**Hand-over after the visit to the cabling distributor**

They supply office installers and want their own unshielded Cat5e keystone jack module: an RJ45 socket in front, and punch-down terminals for one four-pair cable behind. They expect to take 2,000,000 a year.

**Fixed by its neighbours (mm)**
- Plug to IEC 60603-7: plug 11.68 x 6.6, opening 11.9 x 6.8, latch slots 6.3 and 4.06 wide, latch catch 2.4 behind the face. Eight contacts at 1.02 pitch, 0.45 to 0.50 wide.
- Panel opening 14.7 wide and 19.3 high, in a wall 1.5 to 2.0 thick. The jack's face is 14.5 x 16, lies against the opening's upper edge and stands 8.1 in front of the wall.
- Cable jacket 5 to 6 across, held by a 2.5 wide cable tie. Solid conductors of 0.40 to 0.51 (AWG 26 to 24), insulation 0.75 to 1.0.

**Use**
- The jack goes in from behind without tools. One finger must release it, with 20 N at most.
- Jacks sit side by side every 19 mm. Each may be 38 mm long, 24 mm high and 8 g.
- Wires are punched with a standard 110 tool, square to the plug's axis. It strikes with about 130 N. Most installers do this on a bench, some with the jack already in the panel.
- A latched plug and a tied cable must each bear a 50 N pull.
- One product must serve wirings T568A and T568B.
- 1,000 plug matings and 200 wire terminations.

**Electrical and environment**
- 1.5 A on each contact at room temperature.
- Mated near-end crosstalk of 43 dB or better at 100 MHz between any two pairs.
- Dry indoor rooms up to 60 °C. Plastic body parts to UL 94 V-0.

Processes and suppliers are open.

**Design reasoning**

Sizes are in mm. x runs back from the jack's face, y from its middle plane, and z up from the rails on which it lies on a bench.

## What loads the jack

Four loads matter:
- The tool's 130 N, down on any wire slot.
- The plug's 50 N pull forward, which presses the jack's ears on the back of the panel.
- The cable's 50 N pull backward, which hangs on whatever grips the panel's front.
- The finger that releases the jack, repeatedly.

Crosstalk is the hard electrical target. In an RJ45 plug, pair 3-6 straddles pair 4-5, so the plug itself couples the pairs. The jack has to add coupling of the opposite sign.

## Eight wire slots in a 19 mm space

An insulation-displacement fork for these wires comes out 2.3 wide, and neighbours need a gap.

| Layout | At the brief's limits | Verdict |
|---|---|---|
| Eight slots across the jack | 19 / 8 = 2.4 pitch, 0.1 between forks | Too tight |
| Eight slots in one row along it | 12.8 nose and flange + 8 x 2.8 + 5.3 for the tie = 40.5 | Over 38 |
| Two rows of four, cable between | 15 across the rows, 33.7 long overall | Chosen |

The rows leave a channel 6.2 wide for the jacket. Slots sit 2.8 apart within a pair. A pointed tooth between them splits the twist.

## Getting from plug order to pair order

A stamped lead frame is the simple way from socket to terminals. In one plane, though, its leads cannot cross, nor face each other as broad plates. A two-layer board, 0.8 thick, does both, at the price of sixteen solder joints. Wirings A and B only swap the colours of two pairs, so one board serves both and the label tells the installer which wire goes where.

## Springs that the plug cannot stub

A straight arm rooted behind the plug would point its free end at the incoming plug. Instead each wire runs forward from the board, turns through a hairpin and slopes back up at 23°. The blades slide up the slope and press it down.

- The wire is 0.45 wide, as the standard asks, and 0.55 deep. Its inside bend radius is 1.0.
- A comb in the housing holds the tips at 1.02 pitch. The arms are formed 2° further open than they rest, which preloads them; the model shows them at rest.
- Contact force is estimated at 1 to 2 N, still to be tested.
- In a single row, 0.8 holes at 1.02 pitch would leave 0.22 between them, too little for solder pads. The tails therefore alternate between two rows 1.8 apart, which needs a short and a long contact.

## Cutting into the wire

Each fork is 0.38 thick with a 0.32 slot, narrower than the thinnest conductor. Ribs 0.6 apart grip the insulation at both ends of the plastic slot. The floor of that slot, not the fork, takes the blow. The force goes through the block's feet, the board and the base into the rails.

## Holding the panel and letting go

A fixed ramp, 1.1 high, hooks the opening's upper edge. A sprung hook holds the lower edge. Ramp and hook stand 2.2 in front of the ears, which admits a 2.0 wall.

The latch is 9.2 wide and 1.7 thick, with 17.7 from root to hook. At 1.6 hook travel its bending stress is 3 x 2,400 x 1.7 x 1.6 / (2 x 17.7²) = 31 MPa. Half the length would give four times that and break it. A finger on the rib, nearer the root, raises it to 37 MPa. That is too close to the 40 MPa or so that ABS bears, so the latch needs PC-ABS. It belongs to the base, which clamps the board from below. The nose's underside stops the latch's tip after 2.0.

Two rigid keels beside the latch make the jack 19.0 high in the 19.3 opening. A downward load can therefore sink it by only 0.3.

## Side walls for a blow in the panel

Some installers punch the jack in the panel, where one wall may take most of the blow. A wall 1.5 thick that took it all would see 130 x 13.3 / (1.5 x 9.5² / 6) = 77 MPa at its root, more than ABS or PC-ABS bears. The walls are therefore 2.4 thick at the root, and the housing is PC-ABS, which yields at about 55 MPa. That isn't enough yet. The wall is only 7.5 high at its root and, with the keel, has a section modulus of about 33 mm³. It sees 130 x 13.3 / 33 = 52 MPa, which the 0.8 root radius raises past yield. The wall must reach lower there, with a larger radius.

Thicker walls spread less easily when the terminal block snaps in, so its side catches stand only 0.6 proud.

## Pieces and how they are made

At two million a year, tooling for every piece is justified. A zinc housing fails on mass: even with side walls of 1.5, these and the nose's shell alone are about 1.1 cm³, or 7 g in zinc.

| Piece | Material | Process | What it asks of the shape |
|---|---|---|---|
| Housing | PC-ABS V0 | Injection moulding, opened along the plug's axis | 0.5° draft, open rear window, slides for ramp and catch windows |
| Terminal block | PC-ABS V0 | Injection moulding, opened along the towers | Cored underside, tapered teeth, slides for catches and ledges |
| Base | PC-ABS V0 | Injection moulding, one slide from the front | Gap over the latch widens forward |
| Contact carrier | PBT-GF30 V0 | Injection moulding | Low and open; the resin bears soldering |
| Short and long contacts, 4 each | Phosphor bronze | Formed from rectangular spring wire, gold on nickel | Generous bends |
| Forks, 8 | Phosphor bronze | Progressive stamping, tinned | Slot at least 0.8 of the strip's thickness; here 0.84 |
| Board | FR4 | Etched, drilled, routed | 0.5 radius in the inner corners |
| Labels, 2 | PET film | Die-cut | Rounded corners |

The board can be bought from any board house. There are no screws or other catalogue parts.

## Built outside the housing, then slid in

1. Press the forks into the board. Their tails' corners bite and hold them upright.
2. Press in the carrier's two pegs, then the contacts into its grooves. Solder all sixteen tails.
3. Lower the terminal block over the forks. Press the base onto its two posts from below, which clamps the board.
4. Slide this insert into the housing from behind until its side catches snap into the windows. The contacts' tips enter the comb.
5. Test continuity and insulation, then stick on the labels, which also cover the windows.

## Check against the brief

| Target | Verdict |
|---|---|
| 38 long, 19 spacing, 24 high | Met: 33.7 x 18.5 x 21.7 with labels, lip and hook |
| 8 g | Met by estimate: about 6 g |
| Plug opening and contacts | Met: 11.9 x 6.8 at the stop; draft opens it to about 12.05 x 6.95 at the face. Contacts 0.45 wide at 1.02. Latch slots 6.3 and 4.06 wide, catch 2.4 behind the face |
| Panel fit, wall 1.5 to 2.0 | Met: the ramp holds by 0.8 or more, the hook by 1.0. End play is 0.2 to 0.7. The jack tilts onto its ramp from behind and snaps in without tools |
| Release, 20 N | Met by calculation: 10 N, or 12 N with the jack sunk on its keels (3 x 2,400 x 3.77 x 1.1 / 13.5³); the latch's tip then just reaches its stop |
| Plug pull, 50 N | Met: 50 / (2 x 2.4 x 2.4) = 4 MPa shear in the catch shoulders |
| Cable pull, 50 N | To be tested. The side catches see 50 / (2 x 0.45 x 2.6) = 21 MPa, but the tongue also bends and the pull lifts the panel hook |
| Punching, 130 N, on a bench | To be tested. A foot sees 130 / (0.7 x 7) = 27 MPa if only half of it carries the blow, but the slots lie 1.0 inside the foot's middle, so the deck between the rows bends too |
| Punching, 130 N, in the panel | Missed by calculation if one side wall takes the whole blow: 52 MPa at its root, and past yield in the radius. To be tested with the deeper wall before the jack is released |
| Conductors 0.40 to 0.51 | The 0.32 slot is narrower than the thinnest; grip, and the tines' set on the thickest, to be tested |
| Jacket 5 to 6, tie 2.5 | Met: the channel is 6.2 wide, and the tongue leaves 4.1 for the tie |
| T568A and T568B | Each pair has neighbouring slots, which suits both. The board's tracks and the labels' print aren't in the model yet |
| 1.5 A | To be tested for warming. A long contact loses 1.5² x 0.011 Ω = 25 mW |
| Crosstalk, 43 dB | To be tested. The estimate is 43 dB, with almost no margin |
| 1,000 matings, 200 terminations | To be tested |
| 60 °C | To be tested |
| V-0 body | Not shown: the grades must be rated V-0 at the housing's 0.9 walls |

**Trade-offs and open points**
- The hook carries up to about 30 N of the cable's pull, some 1.5 below the latch's axis. This lifts the hook by 30 x 1.5 x 17.7² / (2 x 2,400 x 3.77) = 0.8 from its free position; at 1.3 it would let go. If it slips in the pull test, the hook must be deeper, and the latch's tip needs more room above it to release.
- Fork tines on the thickest wire, and springs under the highest plug blade, work close to yield. This stays open: their set over 200 terminations and 1,000 matings must be worked out, and tines or arms lengthened if it is too great.
- A six-position telephone plug overbends contacts 1 and 8. The distributor must be asked whether installers will use one; if so, the arms need more travel.
- The board's compensating plates must still be drawn, then trimmed on samples.
- The thick side walls cool slowly in the mould and leave only 0.5 between neighbouring jacks.

design.py (build123d, millimetres) builds the pieces and their assembly, and ends with product, the parts list, where each made piece names the folder of its shop programs. Its other words: bodies: what moves as one, the first standing still; joins: how the copies of a body hold; flexible: thin and springy; order: each copy with the way it comes from, and how far; show: about six seconds of the product at work; stands: false if it is held, hung or bolted down; mounted: what a wall, door or bench holds; part_of: the larger machine; limbs: a latch, tab or flap that bends as part of its piece; yearly: how many are made in a year; spec: the ratings, loads, sizes and flows of such a product; tools: tool points with their payload.

FILE: design.py
"""Cat5e unshielded keystone jack with eight punch-down terminals at 90 degrees.

The mouldings share one datum: x runs back from the nose's face, y from
the middle plane, z up from the underside of the skirts.
"""
from math import copysign, cos, radians, sin, tan

from build123d import *


DRAFT, PLAY, LAND, EDGE_R = 0.5, 0.1, 0.4, 0.25  # mould draft, play in fits, flat on a catch, eased edges
SLOPE = tan(radians(DRAFT))

# Housing
NOSE_W, NOSE_H, NOSE_Z = 14.5, 16, 3  # keystone face
CATCH_X, PANEL = 8.1, 2.2  # keystone: room for a panel wall of up to 2 between the catches and the ears
RAMP_W, RAMP_L, RAMP_H = 7.8, 2.3, 1.1
EAR_X, FLANGE_X, TOP = CATCH_X + PANEL, 12.8, NOSE_Z + NOSE_H
GRIP_Z, GRIP_H, GRIP_DEPTH = 11.8, 12, 1.5
WIDTH, REAR, WINDOW_W = 18.3, 28.4, 12.6
WALL, SIDE_T, WALL_Z, WALL_TOP, ROOT_R = 0.9, 2.3, 2, 9.5, 0.8  # sized for one side wall taking the punch-down tool's whole blow, still to be tested
SKIRT_X, SKIRT_LEAN, SKIRT_R, RAIL_Y, RAIL_Z = 16.8, 1, 0.8, 5.8, 2.9
KEEL_X, KEEL_IN, KEEL_OUT, KEEL_LEAN = 7.4, 4.9, 6, 0.9  # keystone: the rails run on to the edge of an opening 19.3 high
JACK_W, JACK_H, JACK_Z = 11.9, 6.8, 8.3  # RJ45 jack to IEC 60603-7
KEY_W, KEY_H, TAB_W, TAB_H = 6.3, 1.5, 4.06, 2.9  # RJ45 latch slots
PLUG_CATCH, PLUG_STOP = 2.4, 8.5  # RJ45 catch and stop, from the face
FACE_T, GUIDE, GUIDE_Y, SILL = 1.3, 1, 4.9, 0.6  # front wall, ledges, stops and sill that guide the plug
COMB_X, COMB_END, COMB_Z, COMB_DEPTH, COMB_SLOT, COMB_MOUTH = 10, 11.2, 12.4, 1.05, 0.58, 0.8
BARB_X, BARB_L, BARB_Z, BARB_H, BARB = 22, 2.2, 7.1, 2.6, 0.6  # catches under the labels

# Board and base
BOARD_X, BOARD_Z, BOARD_T, ROUTER_R = 6.3, 4.6, 0.8, 0.5
REAR_T, APRON_Z = 1, 1.8  # rear wall
BOARD_TOP, INNER_REAR = BOARD_Z + BOARD_T, REAR - REAR_T
BOARD_END, BLOCK_END = INNER_REAR - PLAY, INNER_REAR - PLAY / 2
INNER_W, NECK_W = 13.3, 12.1  # between the side walls and in the nose
TAIL, RELIEF = 0.4, 0.6  # solder tails under the board, and their pockets
POST_D, POST_Y, POST_L, PEG_D, PEG_X, TIGHT = 1.8, 4.7, 1.5, 1.2, 7.8, 0.06  # pressed into base and board
LATCH_W, HOOK_Z = 9.2, -1.6
LATCH_Z = -0.6  # keystone: the latch springs against an opening 19.3 high
LATCH_TIP, LATCH_TIP_Z, LATCH_KNEE = 5, 1, 6.2  # the lead-in starts above the edge of the panel as it swings in
LATCH_ROOT, HEEL, LATCH_T, WAIST_Z, LATCH_TRAVEL = 25.8, 1.8, 1.7, -0.5, 5.4
RIB_L, RIB_Z = 2, -1.1  # finger rib; it sinks flush with the rails on a bench

# Terminal block
DECK_Z, DECK_T = 7.1, 1
ROW_IN, ROW_OUT, LEDGE_Y, LEDGE_TOP, LEDGE_R = 3.1, 7.5, 8.15, 10.6, 0.5
ROW_X, ROW_Y, PAIR_PITCH, SLOT_PITCH = 20.8, (ROW_IN + ROW_OUT) / 2, 7.8, 2.8
SLOT_W, SLOT_Z, FUNNEL_Z, FUNNEL = 0.8, 10.8, 14.6, 16  # 110 punch-down slot for AWG 26 to 24
PINCH, PINCH_L = 0.6, 0.7  # ribs at both ends of a slot grip insulation of 0.75 to 1
TOOTH_Z, PEAK_Z, PEAK_EASE, PEAK_R, END_LEAN = 15.4, 16.8, 0.5, 0.8, 0.3
RECESS_W, RECESS_Y, RECESS_R = 1.7, 4.3, 0.4
BULKHEAD_W, BULKHEAD_X, BULKHEAD_Z = 8.1, 11.9, 16.8
ROOM_IN, FOOT_Y, ROOM_Z, LEAD_IN = 4.1, 5.65, 8.4, 0.8  # core under each pair of forks
POCKET_W, POCKET_T = 2.25, 0.65  # its ends stop the tines before they are overstrained
TONGUE_W, TONGUE_END, TONGUE_EDGE, TONGUE_T = 6.6, 32.5, 0.8, 1.3
ROOT_X, ROOT_EDGE, ROOT_T = 24, 1, 2.4  # the tongue's belly deepens into the block
LIP_W, LIP_L, LIP_RISE, LIP_EDGE, LIP_T = 8.2, 1.2, 0.3, 1, 1.9
CEILING = DECK_Z - DECK_T

# Forks
FORK_W, FORK_T, FORK_H, FORK_TIP_W, FORK_WAIST = 2.3, 0.38, 8.2, 1.8, 5.4  # tapered tines
FORK_SLOT, FORK_ROOT, FORK_EYE, FORK_MOUTH = 0.32, 2.4, 0.5, 1.1  # springs on conductors of 0.40 to 0.51 with 5 to 11 N
FORK_TAIL_W, FORK_HOLE = 0.85, 0.85  # the tail's corners bite into the plated hole

# Contacts and their carrier
PINS, PITCH, WIRE, WIRE_R = 8, 1.02, 0.55, 0.05  # RJ45 contacts of rectangular spring wire, bent on edge
WIRE_W = 0.45  # RJ45 contact width to IEC 60603-7, 0.45 to 0.5 with its plating: it runs free in the plug's slots
BEND_R, BEND_X, BEND_Z = 1 + WIRE / 2, 3.05, 5.9
ARM_L, ARM_ANGLE, ARM_PRELOAD, ARM_TRAVEL = 9.5, 23, 2, 4  # presses the plug's blade with 1 to 2 N
SHORT_X, LONG_X, CONTACT_HOLE = 9.5, 11.3, 0.8
CARRIER_X, CARRIER_END, CARRIER_W, GROOVE_W = 6.8, 11.6, 12.4, WIRE_W - 0.02  # the grooves pinch the legs
RAKE = radians(ARM_ANGLE)
COMB_ROOF = BEND_Z + (BEND_R + WIRE / 2) / cos(RAKE) + (COMB_END - BEND_X) * tan(RAKE)

# Labels, without their print
LABEL_X, LABEL_Z, LABEL_L, LABEL_H, LABEL_T, LABEL_R = 20.4, 5.5, 15.2, 6.4, 0.1, 0.8

PAIR_XS = [ROW_X - PAIR_PITCH / 2, ROW_X + PAIR_PITCH / 2]
SLOT_XS = [x + way * SLOT_PITCH / 2 for x in PAIR_XS for way in (-1, 1)]
ROW_PINS = {-1: (1, 2, 5, 4), 1: (7, 8, 6, 3)}  # from the nose backward
FORK_AT = {pin: (x, side * ROW_Y) for side, pins in ROW_PINS.items() for pin, x in zip(pins, SLOT_XS)}
PAIR_AT = [(x, side * ROW_Y) for x in PAIR_XS for side in (-1, 1)]
TAIL_AT = {pin: (SHORT_X if pin % 2 else LONG_X, (pin - (PINS + 1) / 2) * PITCH) for pin in range(1, PINS + 1)}
POST_AT, PEG_AT = ([(x, side * POST_Y) for side in (-1, 1)] for x in (ROW_X, PEG_X))


def band(width, low, high, mode=Mode.ADD):
    """A rectangle about the sketch's upright axis."""
    with Locations((0, low)):
        Rectangle(width, high - low, align=(Align.CENTER, Align.MIN), mode=mode)


def stretch(start, end, width):
    """A rectangle about the sketch's level axis."""
    with Locations((start, 0)):
        Rectangle(end - start, width, align=(Align.MIN, Align.CENTER))


def both_sides(half):
    """The corners of an outline that is symmetric about the sketch's upright axis."""
    return half + [(-x, *rest) for x, *rest in half[::-1]]


def belly(width, top, edge, thick):
    """The tongue's section: flat above, an arc below."""
    with BuildSketch() as section:
        with BuildLine():
            rim = Polyline((-width / 2, top - edge), (-width / 2, top), (width / 2, top), (width / 2, top - edge))
            ThreePointArc(rim @ 0, (0, top - thick), rim @ 1)
        make_face()
        fillet(section.vertices().group_by(Axis.Y)[0], LAND)
    return section.sketch


def plug_room():
    """The RJ45 opening, from the face to the plug's stop and on to the comb."""
    roof = JACK_Z + JACK_H
    with BuildPart() as room:
        with BuildSketch(Plane.YZ.offset(PLUG_STOP)):
            band(JACK_W, JACK_Z, roof)
        extrude(amount=-PLUG_STOP, taper=-DRAFT)
        with BuildSketch(Plane.YZ.offset(COMB_X)):
            band(2 * (GUIDE_Y + PLAY), JACK_Z + 2 * PLAY, COMB_Z + PLAY)
        extrude(amount=-COMB_X, taper=-DRAFT)
        with BuildSketch(Plane.YZ):
            band(KEY_W, roof, roof + KEY_H)
            band(TAB_W, roof, roof + TAB_H)
        extrude(amount=PLUG_CATCH)
    return room.part


def insert_room():
    """The housing's hollow, open to the rear."""
    roof, floor = JACK_Z + JACK_H, NOSE_Z + WALL
    with BuildPart() as room:
        with BuildSketch(Plane.YZ.offset(FLANGE_X)):
            band(WINDOW_W, floor, TOP - WALL)
        extrude(amount=FACE_T - FLANGE_X, taper=DRAFT)
        # Plug guides: a channel on each side, closed by the stop. The carrier slides under them
        with BuildSketch(Plane.YZ.offset(PLUG_STOP + GUIDE)):
            band(WIDTH, JACK_Z - GUIDE, roof + GUIDE)
            band(2 * GUIDE_Y, floor, roof - GUIDE, Mode.SUBTRACT)
            band(KEY_W + 2 * PLAY, floor, TOP, Mode.SUBTRACT)
        extrude(amount=-PLUG_STOP - GUIDE, taper=-DRAFT, mode=Mode.SUBTRACT)
        # Ledges for the board, each with a lead-in
        with BuildSketch(Plane.XZ.offset(GUIDE_Y)):
            Polygon((0, floor), (FLANGE_X, floor), (COMB_END, BOARD_Z - (COMB_END - BOARD_X) * SLOPE), (0, BOARD_Z + BOARD_X * SLOPE), align=None)
        mirror(extrude(amount=WIDTH, mode=Mode.SUBTRACT), Plane.XZ, mode=Mode.SUBTRACT)
        # Comb: a bar that preloads the contacts, with tapered ribs that slope as their arms do
        with BuildSketch(Plane.YZ.offset(COMB_END)):
            band(WIDTH, COMB_ROOF, COMB_Z)
        extrude(amount=PLUG_STOP - COMB_END, mode=Mode.SUBTRACT)
        with BuildSketch(Plane.YZ.offset(COMB_END)):
            band(WIDTH, COMB_ROOF - COMB_DEPTH, COMB_Z)
            with Locations([(y, COMB_ROOF) for x, y in TAIL_AT.values()]):
                Polygon(*both_sides([(COMB_MOUTH / 2, -COMB_DEPTH), (COMB_SLOT / 2, -WIRE), (COMB_SLOT / 2, 0)]), align=None, mode=Mode.SUBTRACT)
        extrude(amount=PLUG_STOP - COMB_END, dir=(cos(RAKE), 0, sin(RAKE)), mode=Mode.SUBTRACT)
        # The mouth's frame: the plug's catch above, a sill over the hairpins below
        with BuildSketch(Plane.XZ):
            Polygon((FACE_T, JACK_Z - 2 * SILL), (PLUG_CATCH, JACK_Z - SILL), (PLUG_CATCH, TOP), (FACE_T, TOP), align=None)
        extrude(amount=GUIDE_Y, both=True, mode=Mode.SUBTRACT)
        # Tray
        with BuildSketch(Plane.YZ.offset(REAR)):
            band(WIDTH - 2 * SIDE_T, RAIL_Z, TOP + WALL)
        extrude(amount=FLANGE_X - REAR, taper=DRAFT)
    return room.part


def latch_room():
    """The gap between the rails, narrowest under the flange."""
    with BuildPart() as room:
        with BuildSketch(Plane.XY.offset(HOOK_Z)):
            Polygon((0, 0), (REAR, 0), (REAR, RAIL_Y), (FLANGE_X, KEEL_IN), (0, KEEL_IN + FLANGE_X * SLOPE), align=None)
            mirror(about=Plane.XZ)
        extrude(amount=NOSE_Z + WALL / 2 - HOOK_Z)
    return room.part


def nose():
    with BuildPart() as box:
        with BuildSketch(Plane.YZ):
            band(NOSE_W, NOSE_Z, TOP)
        extrude(amount=FLANGE_X)
        draft(box.faces().filter_by(Axis.Y) + box.faces().sort_by(Axis.Z)[:1], Plane.YZ.offset(CATCH_X / 2), -DRAFT)
        fillet(box.edges().filter_by_position(Axis.X, -1, CATCH_X), EDGE_R)
    return box.part


def make_housing():
    with BuildPart() as housing:
        # Ears with their finger hollows, side walls and skirts
        with BuildSketch(Plane.XZ) as side:
            with BuildLine():
                upper, lower = (EAR_X, GRIP_Z + GRIP_H / 2), (EAR_X, GRIP_Z - GRIP_H / 2)
                Polyline(lower, (EAR_X, WALL_Z), (SKIRT_X, WALL_Z), (SKIRT_X + SKIRT_LEAN, 0), (REAR, 0),
                         (REAR, WALL_TOP), (FLANGE_X, WALL_TOP), (FLANGE_X, TOP), (EAR_X, TOP), upper)
                ThreePointArc(upper, (EAR_X + GRIP_DEPTH, GRIP_Z), lower)
            make_face()
            fillet(side.vertices().group_by(Axis.Y)[0], SKIRT_R)
            fillet(side.vertices().sort_by_distance((FLANGE_X, WALL_TOP))[0], ROOT_R)
        extrude(amount=WIDTH / 2, both=True)
        cheeks = housing.faces().sort_by(Axis.Y)
        fillet(cheeks[0].edges() + cheeks[-1].edges(), EDGE_R)
        # Keels: they stiffen the walls and stand on the panel's edge, beside the latch
        with BuildSketch(Plane.YZ.offset(KEEL_X)):
            Polygon(*both_sides([(KEEL_OUT, 0), (KEEL_OUT + KEEL_LEAN, NOSE_Z)]), align=None)
        extrude(amount=ROW_X - KEEL_X)
        chamfer(housing.faces().sort_by(Axis.X)[0].edges().sort_by(Axis.Z)[0], CATCH_X - KEEL_X)
        add(latch_room(), mode=Mode.SUBTRACT)
        add(nose())
        # Fixed ramp
        with BuildSketch(Plane.XZ):
            Polygon((CATCH_X - RAMP_L, TOP), (CATCH_X, TOP), (CATCH_X, TOP + RAMP_H), (CATCH_X - LAND, TOP + RAMP_H), align=None)
        extrude(amount=RAMP_W / 2, both=True)
        add([plug_room(), insert_room()], mode=Mode.SUBTRACT)
        # Catch windows
        with BuildSketch(Plane.XZ):
            with Locations((BARB_X - BARB_L / 2, BARB_Z)):
                Rectangle(BARB_L + 2 * PLAY, BARB_H + 2 * PLAY)
        extrude(amount=WIDTH, both=True, mode=Mode.SUBTRACT)
    return housing.part


def fork_room():
    """A core under each pair of slots, which narrows to a pocket for each fork."""
    length = SLOT_PITCH + FORK_W + 3 * PLAY
    with BuildPart() as room:
        for x, y in PAIR_AT:
            with BuildSketch(Plane.XY.offset(CEILING)):
                with Locations((x, copysign((ROOM_IN + FOOT_Y) / 2, y))):
                    Rectangle(length, FOOT_Y - ROOM_IN)
            core = extrude(amount=ROOM_Z - CEILING, taper=DRAFT)
            with BuildSketch(Plane.XY.offset(ROOM_Z + LEAD_IN), mode=Mode.PRIVATE) as throat:
                with Locations((x, y)):
                    Rectangle(SLOT_PITCH + POCKET_W, POCKET_T)
            loft([core.faces().sort_by(Axis.Z)[-1], throat.sketch])
        with BuildSketch(Plane.XY.offset(ROOM_Z + LEAD_IN)):
            with Locations(*FORK_AT.values()):
                Rectangle(POCKET_W, POCKET_T)
        extrude(amount=BOARD_TOP + FORK_H + 3 * PLAY - ROOM_Z - LEAD_IN, taper=DRAFT)
    return room.part


def make_block():
    lean = (TOOTH_Z - DECK_Z) * SLOPE
    with BuildPart() as block:
        # Section: deck, two rows, ledges, and the feet that stand on the board
        with BuildSketch(Plane.YZ.offset(FLANGE_X)) as section:
            Polygon((0, CEILING), (FOOT_Y, CEILING), (FOOT_Y + 3 * PLAY, BOARD_TOP), (INNER_W / 2, BOARD_TOP), (INNER_W / 2, WALL_TOP),
                    (LEDGE_Y, WALL_TOP), (LEDGE_Y, LEDGE_TOP), (ROW_OUT, LEDGE_TOP), (ROW_OUT, TOOTH_Z),
                    (ROW_OUT - PEAK_EASE, PEAK_Z), (ROW_IN + PEAK_EASE, PEAK_Z), (ROW_IN + lean, TOOTH_Z),
                    (ROW_IN, DECK_Z), (0, DECK_Z), align=None)
            fillet(section.vertices().group_by(Axis.X)[-1].sort_by(Axis.Y)[-1], LEDGE_R)
            fillet(section.vertices().group_by(Axis.Y)[-1], PEAK_R)
            mirror(about=Plane.YZ)
        extrude(amount=REAR - FLANGE_X)
        # Teeth, and wire slots as narrow as their ribs
        root = SLOT_Z + PINCH / 2
        with BuildSketch(Plane.XZ) as teeth:
            Polygon((FLANGE_X, BOARD_TOP), (BLOCK_END, BOARD_TOP), (BLOCK_END, DECK_Z), (REAR, DECK_Z),
                    (REAR - END_LEAN, TOOTH_Z), (FLANGE_X + PLAY, TOOTH_Z), align=None)
            with Locations([(x, 0) for x in PAIR_XS]):
                band(SLOT_PITCH, FUNNEL_Z, PEAK_Z)
            flare = tan(radians(FUNNEL))
            neck = FUNNEL_Z - (SLOT_W - PINCH) / 2 / flare
            flank = [(PINCH / 2, root), (PINCH / 2 + (neck - root) * SLOPE, neck), (SLOT_W / 2 + (PEAK_Z - FUNNEL_Z) * flare, PEAK_Z)]
            with Locations([(x, 0) for x in SLOT_XS]):
                Polygon(*both_sides(flank), align=None, mode=Mode.SUBTRACT)
            with Locations([(x, root) for x in SLOT_XS]):
                Circle(PINCH / 2, mode=Mode.SUBTRACT)
            fillet(teeth.vertices().filter_by_position(Axis.Y, TOOTH_Z - PLAY, TOP), LAND)
        extrude(amount=WIDTH, both=True, mode=Mode.INTERSECT)
        # Room for the tool's blade, between the ribs
        with BuildSketch(Plane.XY.offset(root)):
            with Locations(*FORK_AT.values()):
                Rectangle(SLOT_W, ROW_OUT - ROW_IN - 2 * PINCH_L)
        extrude(amount=PEAK_Z - root, taper=-DRAFT, mode=Mode.SUBTRACT)
        # Recess in each middle tooth
        with BuildSketch(Plane.XY.offset(LEDGE_TOP)) as recess:
            with Locations((ROW_X, 0)):
                band(RECESS_W, RECESS_Y, WIDTH)
            fillet(recess.vertices(), RECESS_R)
            mirror(about=Plane.XZ)
        extrude(amount=PEAK_Z - LEDGE_TOP, taper=-DRAFT, mode=Mode.SUBTRACT)
        # The ledges clear the side walls' rounded roots
        with BuildSketch(Plane.XZ.offset(INNER_W / 2)):
            Polygon((FLANGE_X, WALL_TOP), (FLANGE_X + ROOT_R, WALL_TOP), (FLANGE_X, WALL_TOP + ROOT_R), align=None)
        mirror(extrude(amount=WIDTH, mode=Mode.SUBTRACT), Plane.XZ, mode=Mode.SUBTRACT)
        # Bulkhead behind the contacts
        with BuildSketch(Plane.XY.offset(CEILING)):
            stretch(BULKHEAD_X, FLANGE_X + 3 * PLAY, BULKHEAD_W)
        extrude(amount=BULKHEAD_Z - CEILING, taper=DRAFT)
        add(fork_room(), mode=Mode.SUBTRACT)
        # Cable-tie tongue, its root on the board, and its lip
        for x, edge, thick in ((BLOCK_END, ROOT_EDGE, ROOT_T), (REAR, ROOT_EDGE, ROOT_T), (TONGUE_END, TONGUE_EDGE, TONGUE_T)):
            with BuildSketch(Plane.YZ.offset(x)):
                add(belly(TONGUE_W, DECK_Z, edge, thick))
        loft(ruled=True)
        with BuildSketch(Plane.XY.offset(BOARD_TOP)):
            stretch(ROOT_X, BLOCK_END, TONGUE_W)
        extrude(amount=CEILING - BOARD_TOP)
        with BuildSketch(Plane.YZ.offset(TONGUE_END)) as lip:
            add(belly(LIP_W, DECK_Z + LIP_RISE, LIP_EDGE, LIP_T))
            fillet(lip.vertices().group_by(Axis.Y)[-1], LAND)
        extrude(amount=LIP_L)
        fillet(block.faces().sort_by(Axis.X)[-1].edges(), EDGE_R)
        # Catches
        with BuildSketch(Plane.XY.offset(BARB_Z)):
            Polygon((BARB_X - BARB_L, INNER_W / 2), (BARB_X, INNER_W / 2), (BARB_X, INNER_W / 2 + BARB),
                    (BARB_X - LAND, INNER_W / 2 + BARB), align=None)
            mirror(about=Plane.XZ)
        extrude(amount=BARB_H / 2, both=True)
        # Posts, through the board into the base
        with BuildSketch(Plane.XY.offset(BOARD_Z - POST_L)):
            with Locations(POST_AT):
                Circle(POST_D / 2)
        extrude(amount=CEILING - BOARD_Z + POST_L)
        chamfer(block.edges().group_by(Axis.Z)[0], 2 * PLAY)
    return block.part

def make_base():
    front, lean = FLANGE_X + PLAY, (DECK_Z - BOARD_Z) * SLOPE
    with BuildPart() as base:
        # Floor and rear wall; the underside follows the rails
        with BuildSketch(Plane.XZ):
            Polygon((front, RAIL_Z + (REAR - front) * SLOPE), (REAR, RAIL_Z), (REAR, BOARD_Z), (REAR - lean, DECK_Z - PLAY),
                    (INNER_REAR + lean, DECK_Z - PLAY), (INNER_REAR, BOARD_Z), (front, BOARD_Z), align=None)
        extrude(amount=INNER_W / 2, both=True)
        with BuildSketch(Plane.XY.offset(RAIL_Z)):
            stretch(0, REAR + WALL, INNER_W)
        extrude(amount=DECK_Z, taper=DRAFT, mode=Mode.INTERSECT)
        with BuildSketch(Plane.YZ.offset(INNER_REAR)):
            add(belly(TONGUE_W + 3 * PLAY, DECK_Z, ROOT_EDGE + PLAY, ROOT_T + PLAY))
        extrude(amount=REAR_T, mode=Mode.SUBTRACT)
        # The rear wall reaches down between the rails
        with BuildSketch(Plane.XY.offset(APRON_Z)):
            stretch(LATCH_ROOT + HEEL, REAR, 2 * (RAIL_Y - 2 * PLAY))
        extrude(amount=RAIL_Z + PLAY - APRON_Z)
        # Pockets for the solder joints, holes for the posts
        with Locations([(x, y, BOARD_Z) for x, y in FORK_AT.values()]):
            Hole(FORK_HOLE - PLAY, RELIEF)
        with Locations([(x, y, BOARD_Z) for x, y in POST_AT]):
            Hole((POST_D - TIGHT) / 2)
        # Panel latch: lead-in, hook, seat, finger rib and heel
        with BuildSketch(Plane.XZ) as latch:
            Polygon((LATCH_TIP, LATCH_TIP_Z), (LATCH_TIP, LATCH_TIP_Z - 2 * PLAY), (LATCH_KNEE, LATCH_Z), (CATCH_X - LAND, HOOK_Z),
                    (CATCH_X, HOOK_Z), (CATCH_X, LATCH_Z), (EAR_X, LATCH_Z), (EAR_X, RIB_Z), (EAR_X + RIB_L, RIB_Z),
                    (EAR_X + RIB_L, WAIST_Z), (LATCH_ROOT, 0), (LATCH_ROOT + HEEL, 0), (LATCH_ROOT + HEEL, RAIL_Z + PLAY),
                    (LATCH_ROOT, RAIL_Z + PLAY), (LATCH_ROOT, LATCH_T), align=None)
            fillet(latch.vertices().sort_by_distance((LATCH_ROOT + HEEL, 0))[0], LATCH_T - PLAY)
            fillet(latch.vertices().sort_by_distance((LATCH_ROOT, LATCH_T))[0], ROOT_R)
        extrude(amount=LATCH_W / 2, both=True)
    return base.part


def board_plan():
    """The board's outline: a neck in the nose, full width in the tray."""
    shoulder = FLANGE_X + ROUTER_R + PLAY
    with BuildSketch() as plan:
        Polygon((BOARD_X, 0), (BOARD_END, 0), (BOARD_END, INNER_W / 2), (shoulder, INNER_W / 2), (shoulder, NECK_W / 2), (BOARD_X, NECK_W / 2), align=None)
        fillet(plan.vertices().sort_by_distance((shoulder, NECK_W / 2))[0], ROUTER_R)
        mirror(about=Plane.XZ)
    return plan.sketch


def make_board():
    with BuildPart() as board:
        with BuildSketch():
            add(board_plan())
        extrude(amount=BOARD_T)
        for places, size in ((POST_AT, POST_D + PLAY), (PEG_AT, PEG_D), (FORK_AT.values(), FORK_HOLE), (TAIL_AT.values(), CONTACT_HOLE)):
            with Locations(*places):
                Hole(size / 2)
    return board.part


def under_leg(x):
    """The height of a contact leg's underside."""
    return BEND_Z - (BEND_R + WIRE / 2) / cos(RAKE) + (x - BEND_X) * tan(RAKE)


def make_carrier():
    top = JACK_Z - GUIDE - PLAY
    with BuildPart() as carrier:
        with BuildSketch(Plane.XY.offset(BOARD_TOP)):
            stretch(CARRIER_X, CARRIER_END, CARRIER_W)
        extrude(amount=top - BOARD_TOP)
        chamfer(carrier.faces().sort_by(Axis.X)[0].edges().sort_by(Axis.Z)[1:], LAND)
        # A groove for each leg, which ends in a slot for its tail
        for x, y in TAIL_AT.values():
            knee, end = x - BEND_R * (1 + sin(RAKE)), x + WIRE
            with BuildSketch(Plane.XZ.offset(-y)):
                Polygon((CARRIER_X, JACK_Z), (CARRIER_X, under_leg(CARRIER_X)), (knee, under_leg(knee)),
                        (x - WIRE - LAND, under_leg(knee)), (x - WIRE, BOARD_TOP), (end, BOARD_TOP), (end, JACK_Z), align=None)
            extrude(amount=GROOVE_W / 2, both=True, mode=Mode.SUBTRACT)
        # Pegs
        with BuildSketch(Plane.XY.offset(BOARD_TOP)):
            with Locations(PEG_AT):
                Circle((PEG_D + TIGHT) / 2)
        extrude(amount=PLAY - BOARD_T)
        chamfer(carrier.edges().group_by(Axis.Z)[0], PLAY)
    return carrier.part


def contact_runs(tail_x):
    """The straight lengths of a contact's leg and tail."""
    leg = (tail_x - BEND_X - BEND_R * (1 + 2 * sin(RAKE))) / cos(RAKE)
    return leg, BEND_Z - 2 * BEND_R * cos(RAKE) + leg * sin(RAKE) - BOARD_Z + TAIL


def contact(tail_x):
    """A spring wire about its hairpin's centre, lying level: arm, hairpin, leg, knee and tail."""
    leg_l, tail_l = contact_runs(tail_x)
    with BuildPart() as spring:
        with BuildLine(Plane.XZ) as path:
            arm = Line((ARM_L, BEND_R), (0, BEND_R))
            hairpin = JernArc(arm @ 1, arm % 1, BEND_R, 180)
            leg = PolarLine(hairpin @ 1, leg_l, 0)
            knee = JernArc(leg @ 1, leg % 1, BEND_R, -90 - ARM_ANGLE)
            PolarLine(knee @ 1, tail_l, -90 - ARM_ANGLE)
        with BuildSketch(Plane.YZ.offset(ARM_L)):
            with Locations((0, BEND_R)):
                RectangleRounded(WIRE_W, WIRE, WIRE_R)
        sweep(path=path.line)
    return spring.part


def make_long_contact():
    return contact(LONG_X)


def make_short_contact():
    return contact(SHORT_X)


def fork_edges():
    """The right half of a fork's outline, from the tail up, and of its slot."""
    outline = [(FORK_TAIL_W / 2, -BOARD_T - TAIL), (FORK_TAIL_W / 2, 0), (FORK_W / 2, 0), (FORK_W / 2, FORK_ROOT),
               (FORK_TIP_W / 2, FORK_WAIST), (FORK_TIP_W / 2, FORK_H)]
    return outline, [(FORK_SLOT / 2, FORK_ROOT), (FORK_SLOT / 2, FORK_H - FORK_MOUTH), (FORK_MOUTH / 2, FORK_H)]


def make_fork():
    """Flat, with its origin between the shoulders that stand on the board."""
    outline, slot = fork_edges()
    with BuildPart() as fork:
        with BuildSketch() as blank:
            Polygon(*both_sides(outline), align=None)
            fillet(blank.vertices().group_by(Axis.Y)[0] + blank.vertices().group_by(Axis.Y)[-1], FORK_T / 2)
            Polygon(*both_sides(slot), align=None, mode=Mode.SUBTRACT)
            with Locations((0, FORK_ROOT)):
                Circle(FORK_EYE / 2, mode=Mode.SUBTRACT)
        extrude(amount=FORK_T / 2, both=True)
    return fork.part


def make_label():
    with BuildPart() as label:
        with BuildSketch():
            RectangleRounded(LABEL_L, LABEL_H, LABEL_R)
        extrude(amount=LABEL_T)
    return label.part


if __name__ == "__main__":
    jack = Location((0, 0, -HOOK_Z))
    fork, label, long_contact, short_contact = make_fork(), make_label(), make_long_contact(), make_short_contact()
    assembly = Compound(children=[
        jack * make_housing(),  # Housing-1
        jack * make_block(),  # Terminal block-1
        jack * make_base(),  # Base-1
        jack * Location((0, 0, BOARD_Z)) * make_board(),  # Board-1
        jack * make_carrier(),  # Contact carrier-1
        *[jack * Location((BEND_X, y, BEND_Z), (0, -ARM_ANGLE, 0)) * short_contact for x, y in TAIL_AT.values() if x == SHORT_X],  # Short contact
        *[jack * Location((BEND_X, y, BEND_Z), (0, -ARM_ANGLE, 0)) * long_contact for x, y in TAIL_AT.values() if x == LONG_X],  # Long contact
        *[jack * Location((*FORK_AT[pin], BOARD_TOP), (90, 0, 0)) * fork for pin in sorted(FORK_AT)],  # IDC fork
        *[jack * Location((LABEL_X, side * WIDTH / 2, LABEL_Z), (-90 * side, 0, 0)) * label for side in (-1, 1)],  # Label
    ])

CONTACTS = [f"{'Short' if pin % 2 else 'Long'} contact-{(pin + 1) // 2}" for pin in TAIL_AT]
FORKS = [f"IDC fork-{pin}" for pin in TAIL_AT]
WHITE = "#ebe8ea plastic"

product = {
    "name": "Cat5e unshielded keystone jack",
    "yearly": 2000000,
    "pieces": {
        "Housing": {"folder": "housing", "material": "PC-ABS V0", "finish": WHITE},
        "Terminal block": {"folder": "terminal_block", "material": "PC-ABS V0", "finish": WHITE},
        "Base": {"folder": "base", "material": "PC-ABS V0", "finish": WHITE},
        "Board": {"folder": "board", "material": "FR4", "finish": "green plastic"},
        "Contact carrier": {"folder": "contact_carrier", "material": "PBT-GF30 V0", "finish": WHITE},
        "Short contact": {"folder": "short_contact", "material": "phosphor bronze", "finish": "gold", "flexible": True},
        "Long contact": {"folder": "long_contact", "material": "phosphor bronze", "finish": "gold", "flexible": True},
        "IDC fork": {"folder": "idc_fork", "material": "phosphor bronze", "finish": "tin"},
        "Label": {"folder": "label", "material": "PET", "finish": "#f2f0f2 plastic"},
    },
    "bodies": {"jack": ["Housing-1"]},
    "joins": [
        *[[copy, "Board-1", "solder"] for copy in CONTACTS + FORKS],
        *[[copy, "Contact carrier-1", "press"] for copy in CONTACTS],
        ["Contact carrier-1", "Board-1", "press"],  # two pegs
        ["Terminal block-1", "Base-1", "press"],  # two posts
        ["Terminal block-1", "Housing-1", "snap"],
        ["Label-1", "Housing-1", "glue"],  # self-adhesive
        ["Label-2", "Housing-1", "glue"],
    ],
    "limbs": [
        {"name": "latch", "of": "Base-1", "box": [[0, -LATCH_W, 2 * HOOK_Z], [LATCH_ROOT, LATCH_W, RAIL_Z - PLAY]],
         "at": [LATCH_ROOT, 0, LATCH_T / 2 - HOOK_Z], "axis": [0, 1, 0], "range": [0, LATCH_TRAVEL]},
        *[{"name": f"pin {pin}", "of": copy, "box": [[-2 * BEND_R, -WIRE, 0], [ARM_L + PLAY, WIRE, 2 * BEND_R]],
           "at": [BEND_X - BEND_R * cos(RAKE), y, BEND_Z - BEND_R * sin(RAKE) - HOOK_Z],
           "axis": [0, 1, 0], "range": [0, ARM_TRAVEL]} for (pin, (x, y)), copy in zip(TAIL_AT.items(), CONTACTS)],
    ],
    "order": [
        {"group": "insert", "steps": [
            {"put": ["Board-1"]},
            {"put": FORKS, "from": [0, 0, 1], "travel": 5},  # pressed in, they stand upright
            {"put": ["Contact carrier-1"], "from": [0, 0, 1], "travel": 12},
            {"put": CONTACTS, "from": [0, 0, 1], "travel": 12},  # then all sixteen tails are soldered
            {"put": ["Terminal block-1"], "from": [0, 0, 1], "travel": 15},
            {"put": ["Base-1"], "from": [0, 0, -1], "travel": 8},
        ]},
        {"put": ["Housing-1"]},
        {"put": ["@insert"], "from": [1, 0, 0], "travel": 30},  # the comb takes the contacts' arms and preloads them
        {"put": ["Label-1"], "from": [0, -1, 0], "travel": 5},
        {"put": ["Label-2"], "from": [0, 1, 0], "travel": 5},
    ],
    "show": [
        {"move": {"latch": LATCH_TRAVEL}, "seconds": 1.2},
        {"move": {"latch": 0}, "seconds": 0.6},
        {"move": {f"pin {pin}": ARM_TRAVEL for pin in TAIL_AT}, "seconds": 1.5},
        {"move": {f"pin {pin}": 0 for pin in TAIL_AT}, "seconds": 1},
        {"move": {"latch": LATCH_TRAVEL}, "seconds": 1.2},
        {"move": {"latch": 0}, "seconds": 0.6},
    ],
    "stands": False,
    "mounted": ["Housing-1"],  # the base's hook holds the panel's other edge
    "part_of": "patch panel",
    "spec": {
        "mates": [["Housing-1", "RJ45 jack"], ["Housing-1", "keystone jack"]],
        "swap": {"pull": [1, 0, 0], "grip": "Terminal block-1", "release": "latch", "tools": False},  # it first tilts off its fixed ramp
        "amps": {copy: 1.5 for copy in CONTACTS + FORKS},
        "grams": 6,
        "loads": [
            {"on": "Housing-1", "newtons": 50, "way": [-1, 0, 0], "at": [PLUG_CATCH, KEY_W / 2 - LAND, TOP - 2 * WALL - HOOK_Z]},  # pull on a latched plug
            {"on": "Terminal block-1", "newtons": 50, "way": [1, 0, 0], "at": [TONGUE_END, 0, DECK_Z - HOOK_Z]},  # pull on the tied cable
            {"on": "Terminal block-1", "newtons": 130, "way": [0, 0, -1], "at": [SLOT_XS[-1], -ROW_Y, SLOT_Z - HOOK_Z]},  # punch-down tool
        ],
    },
}
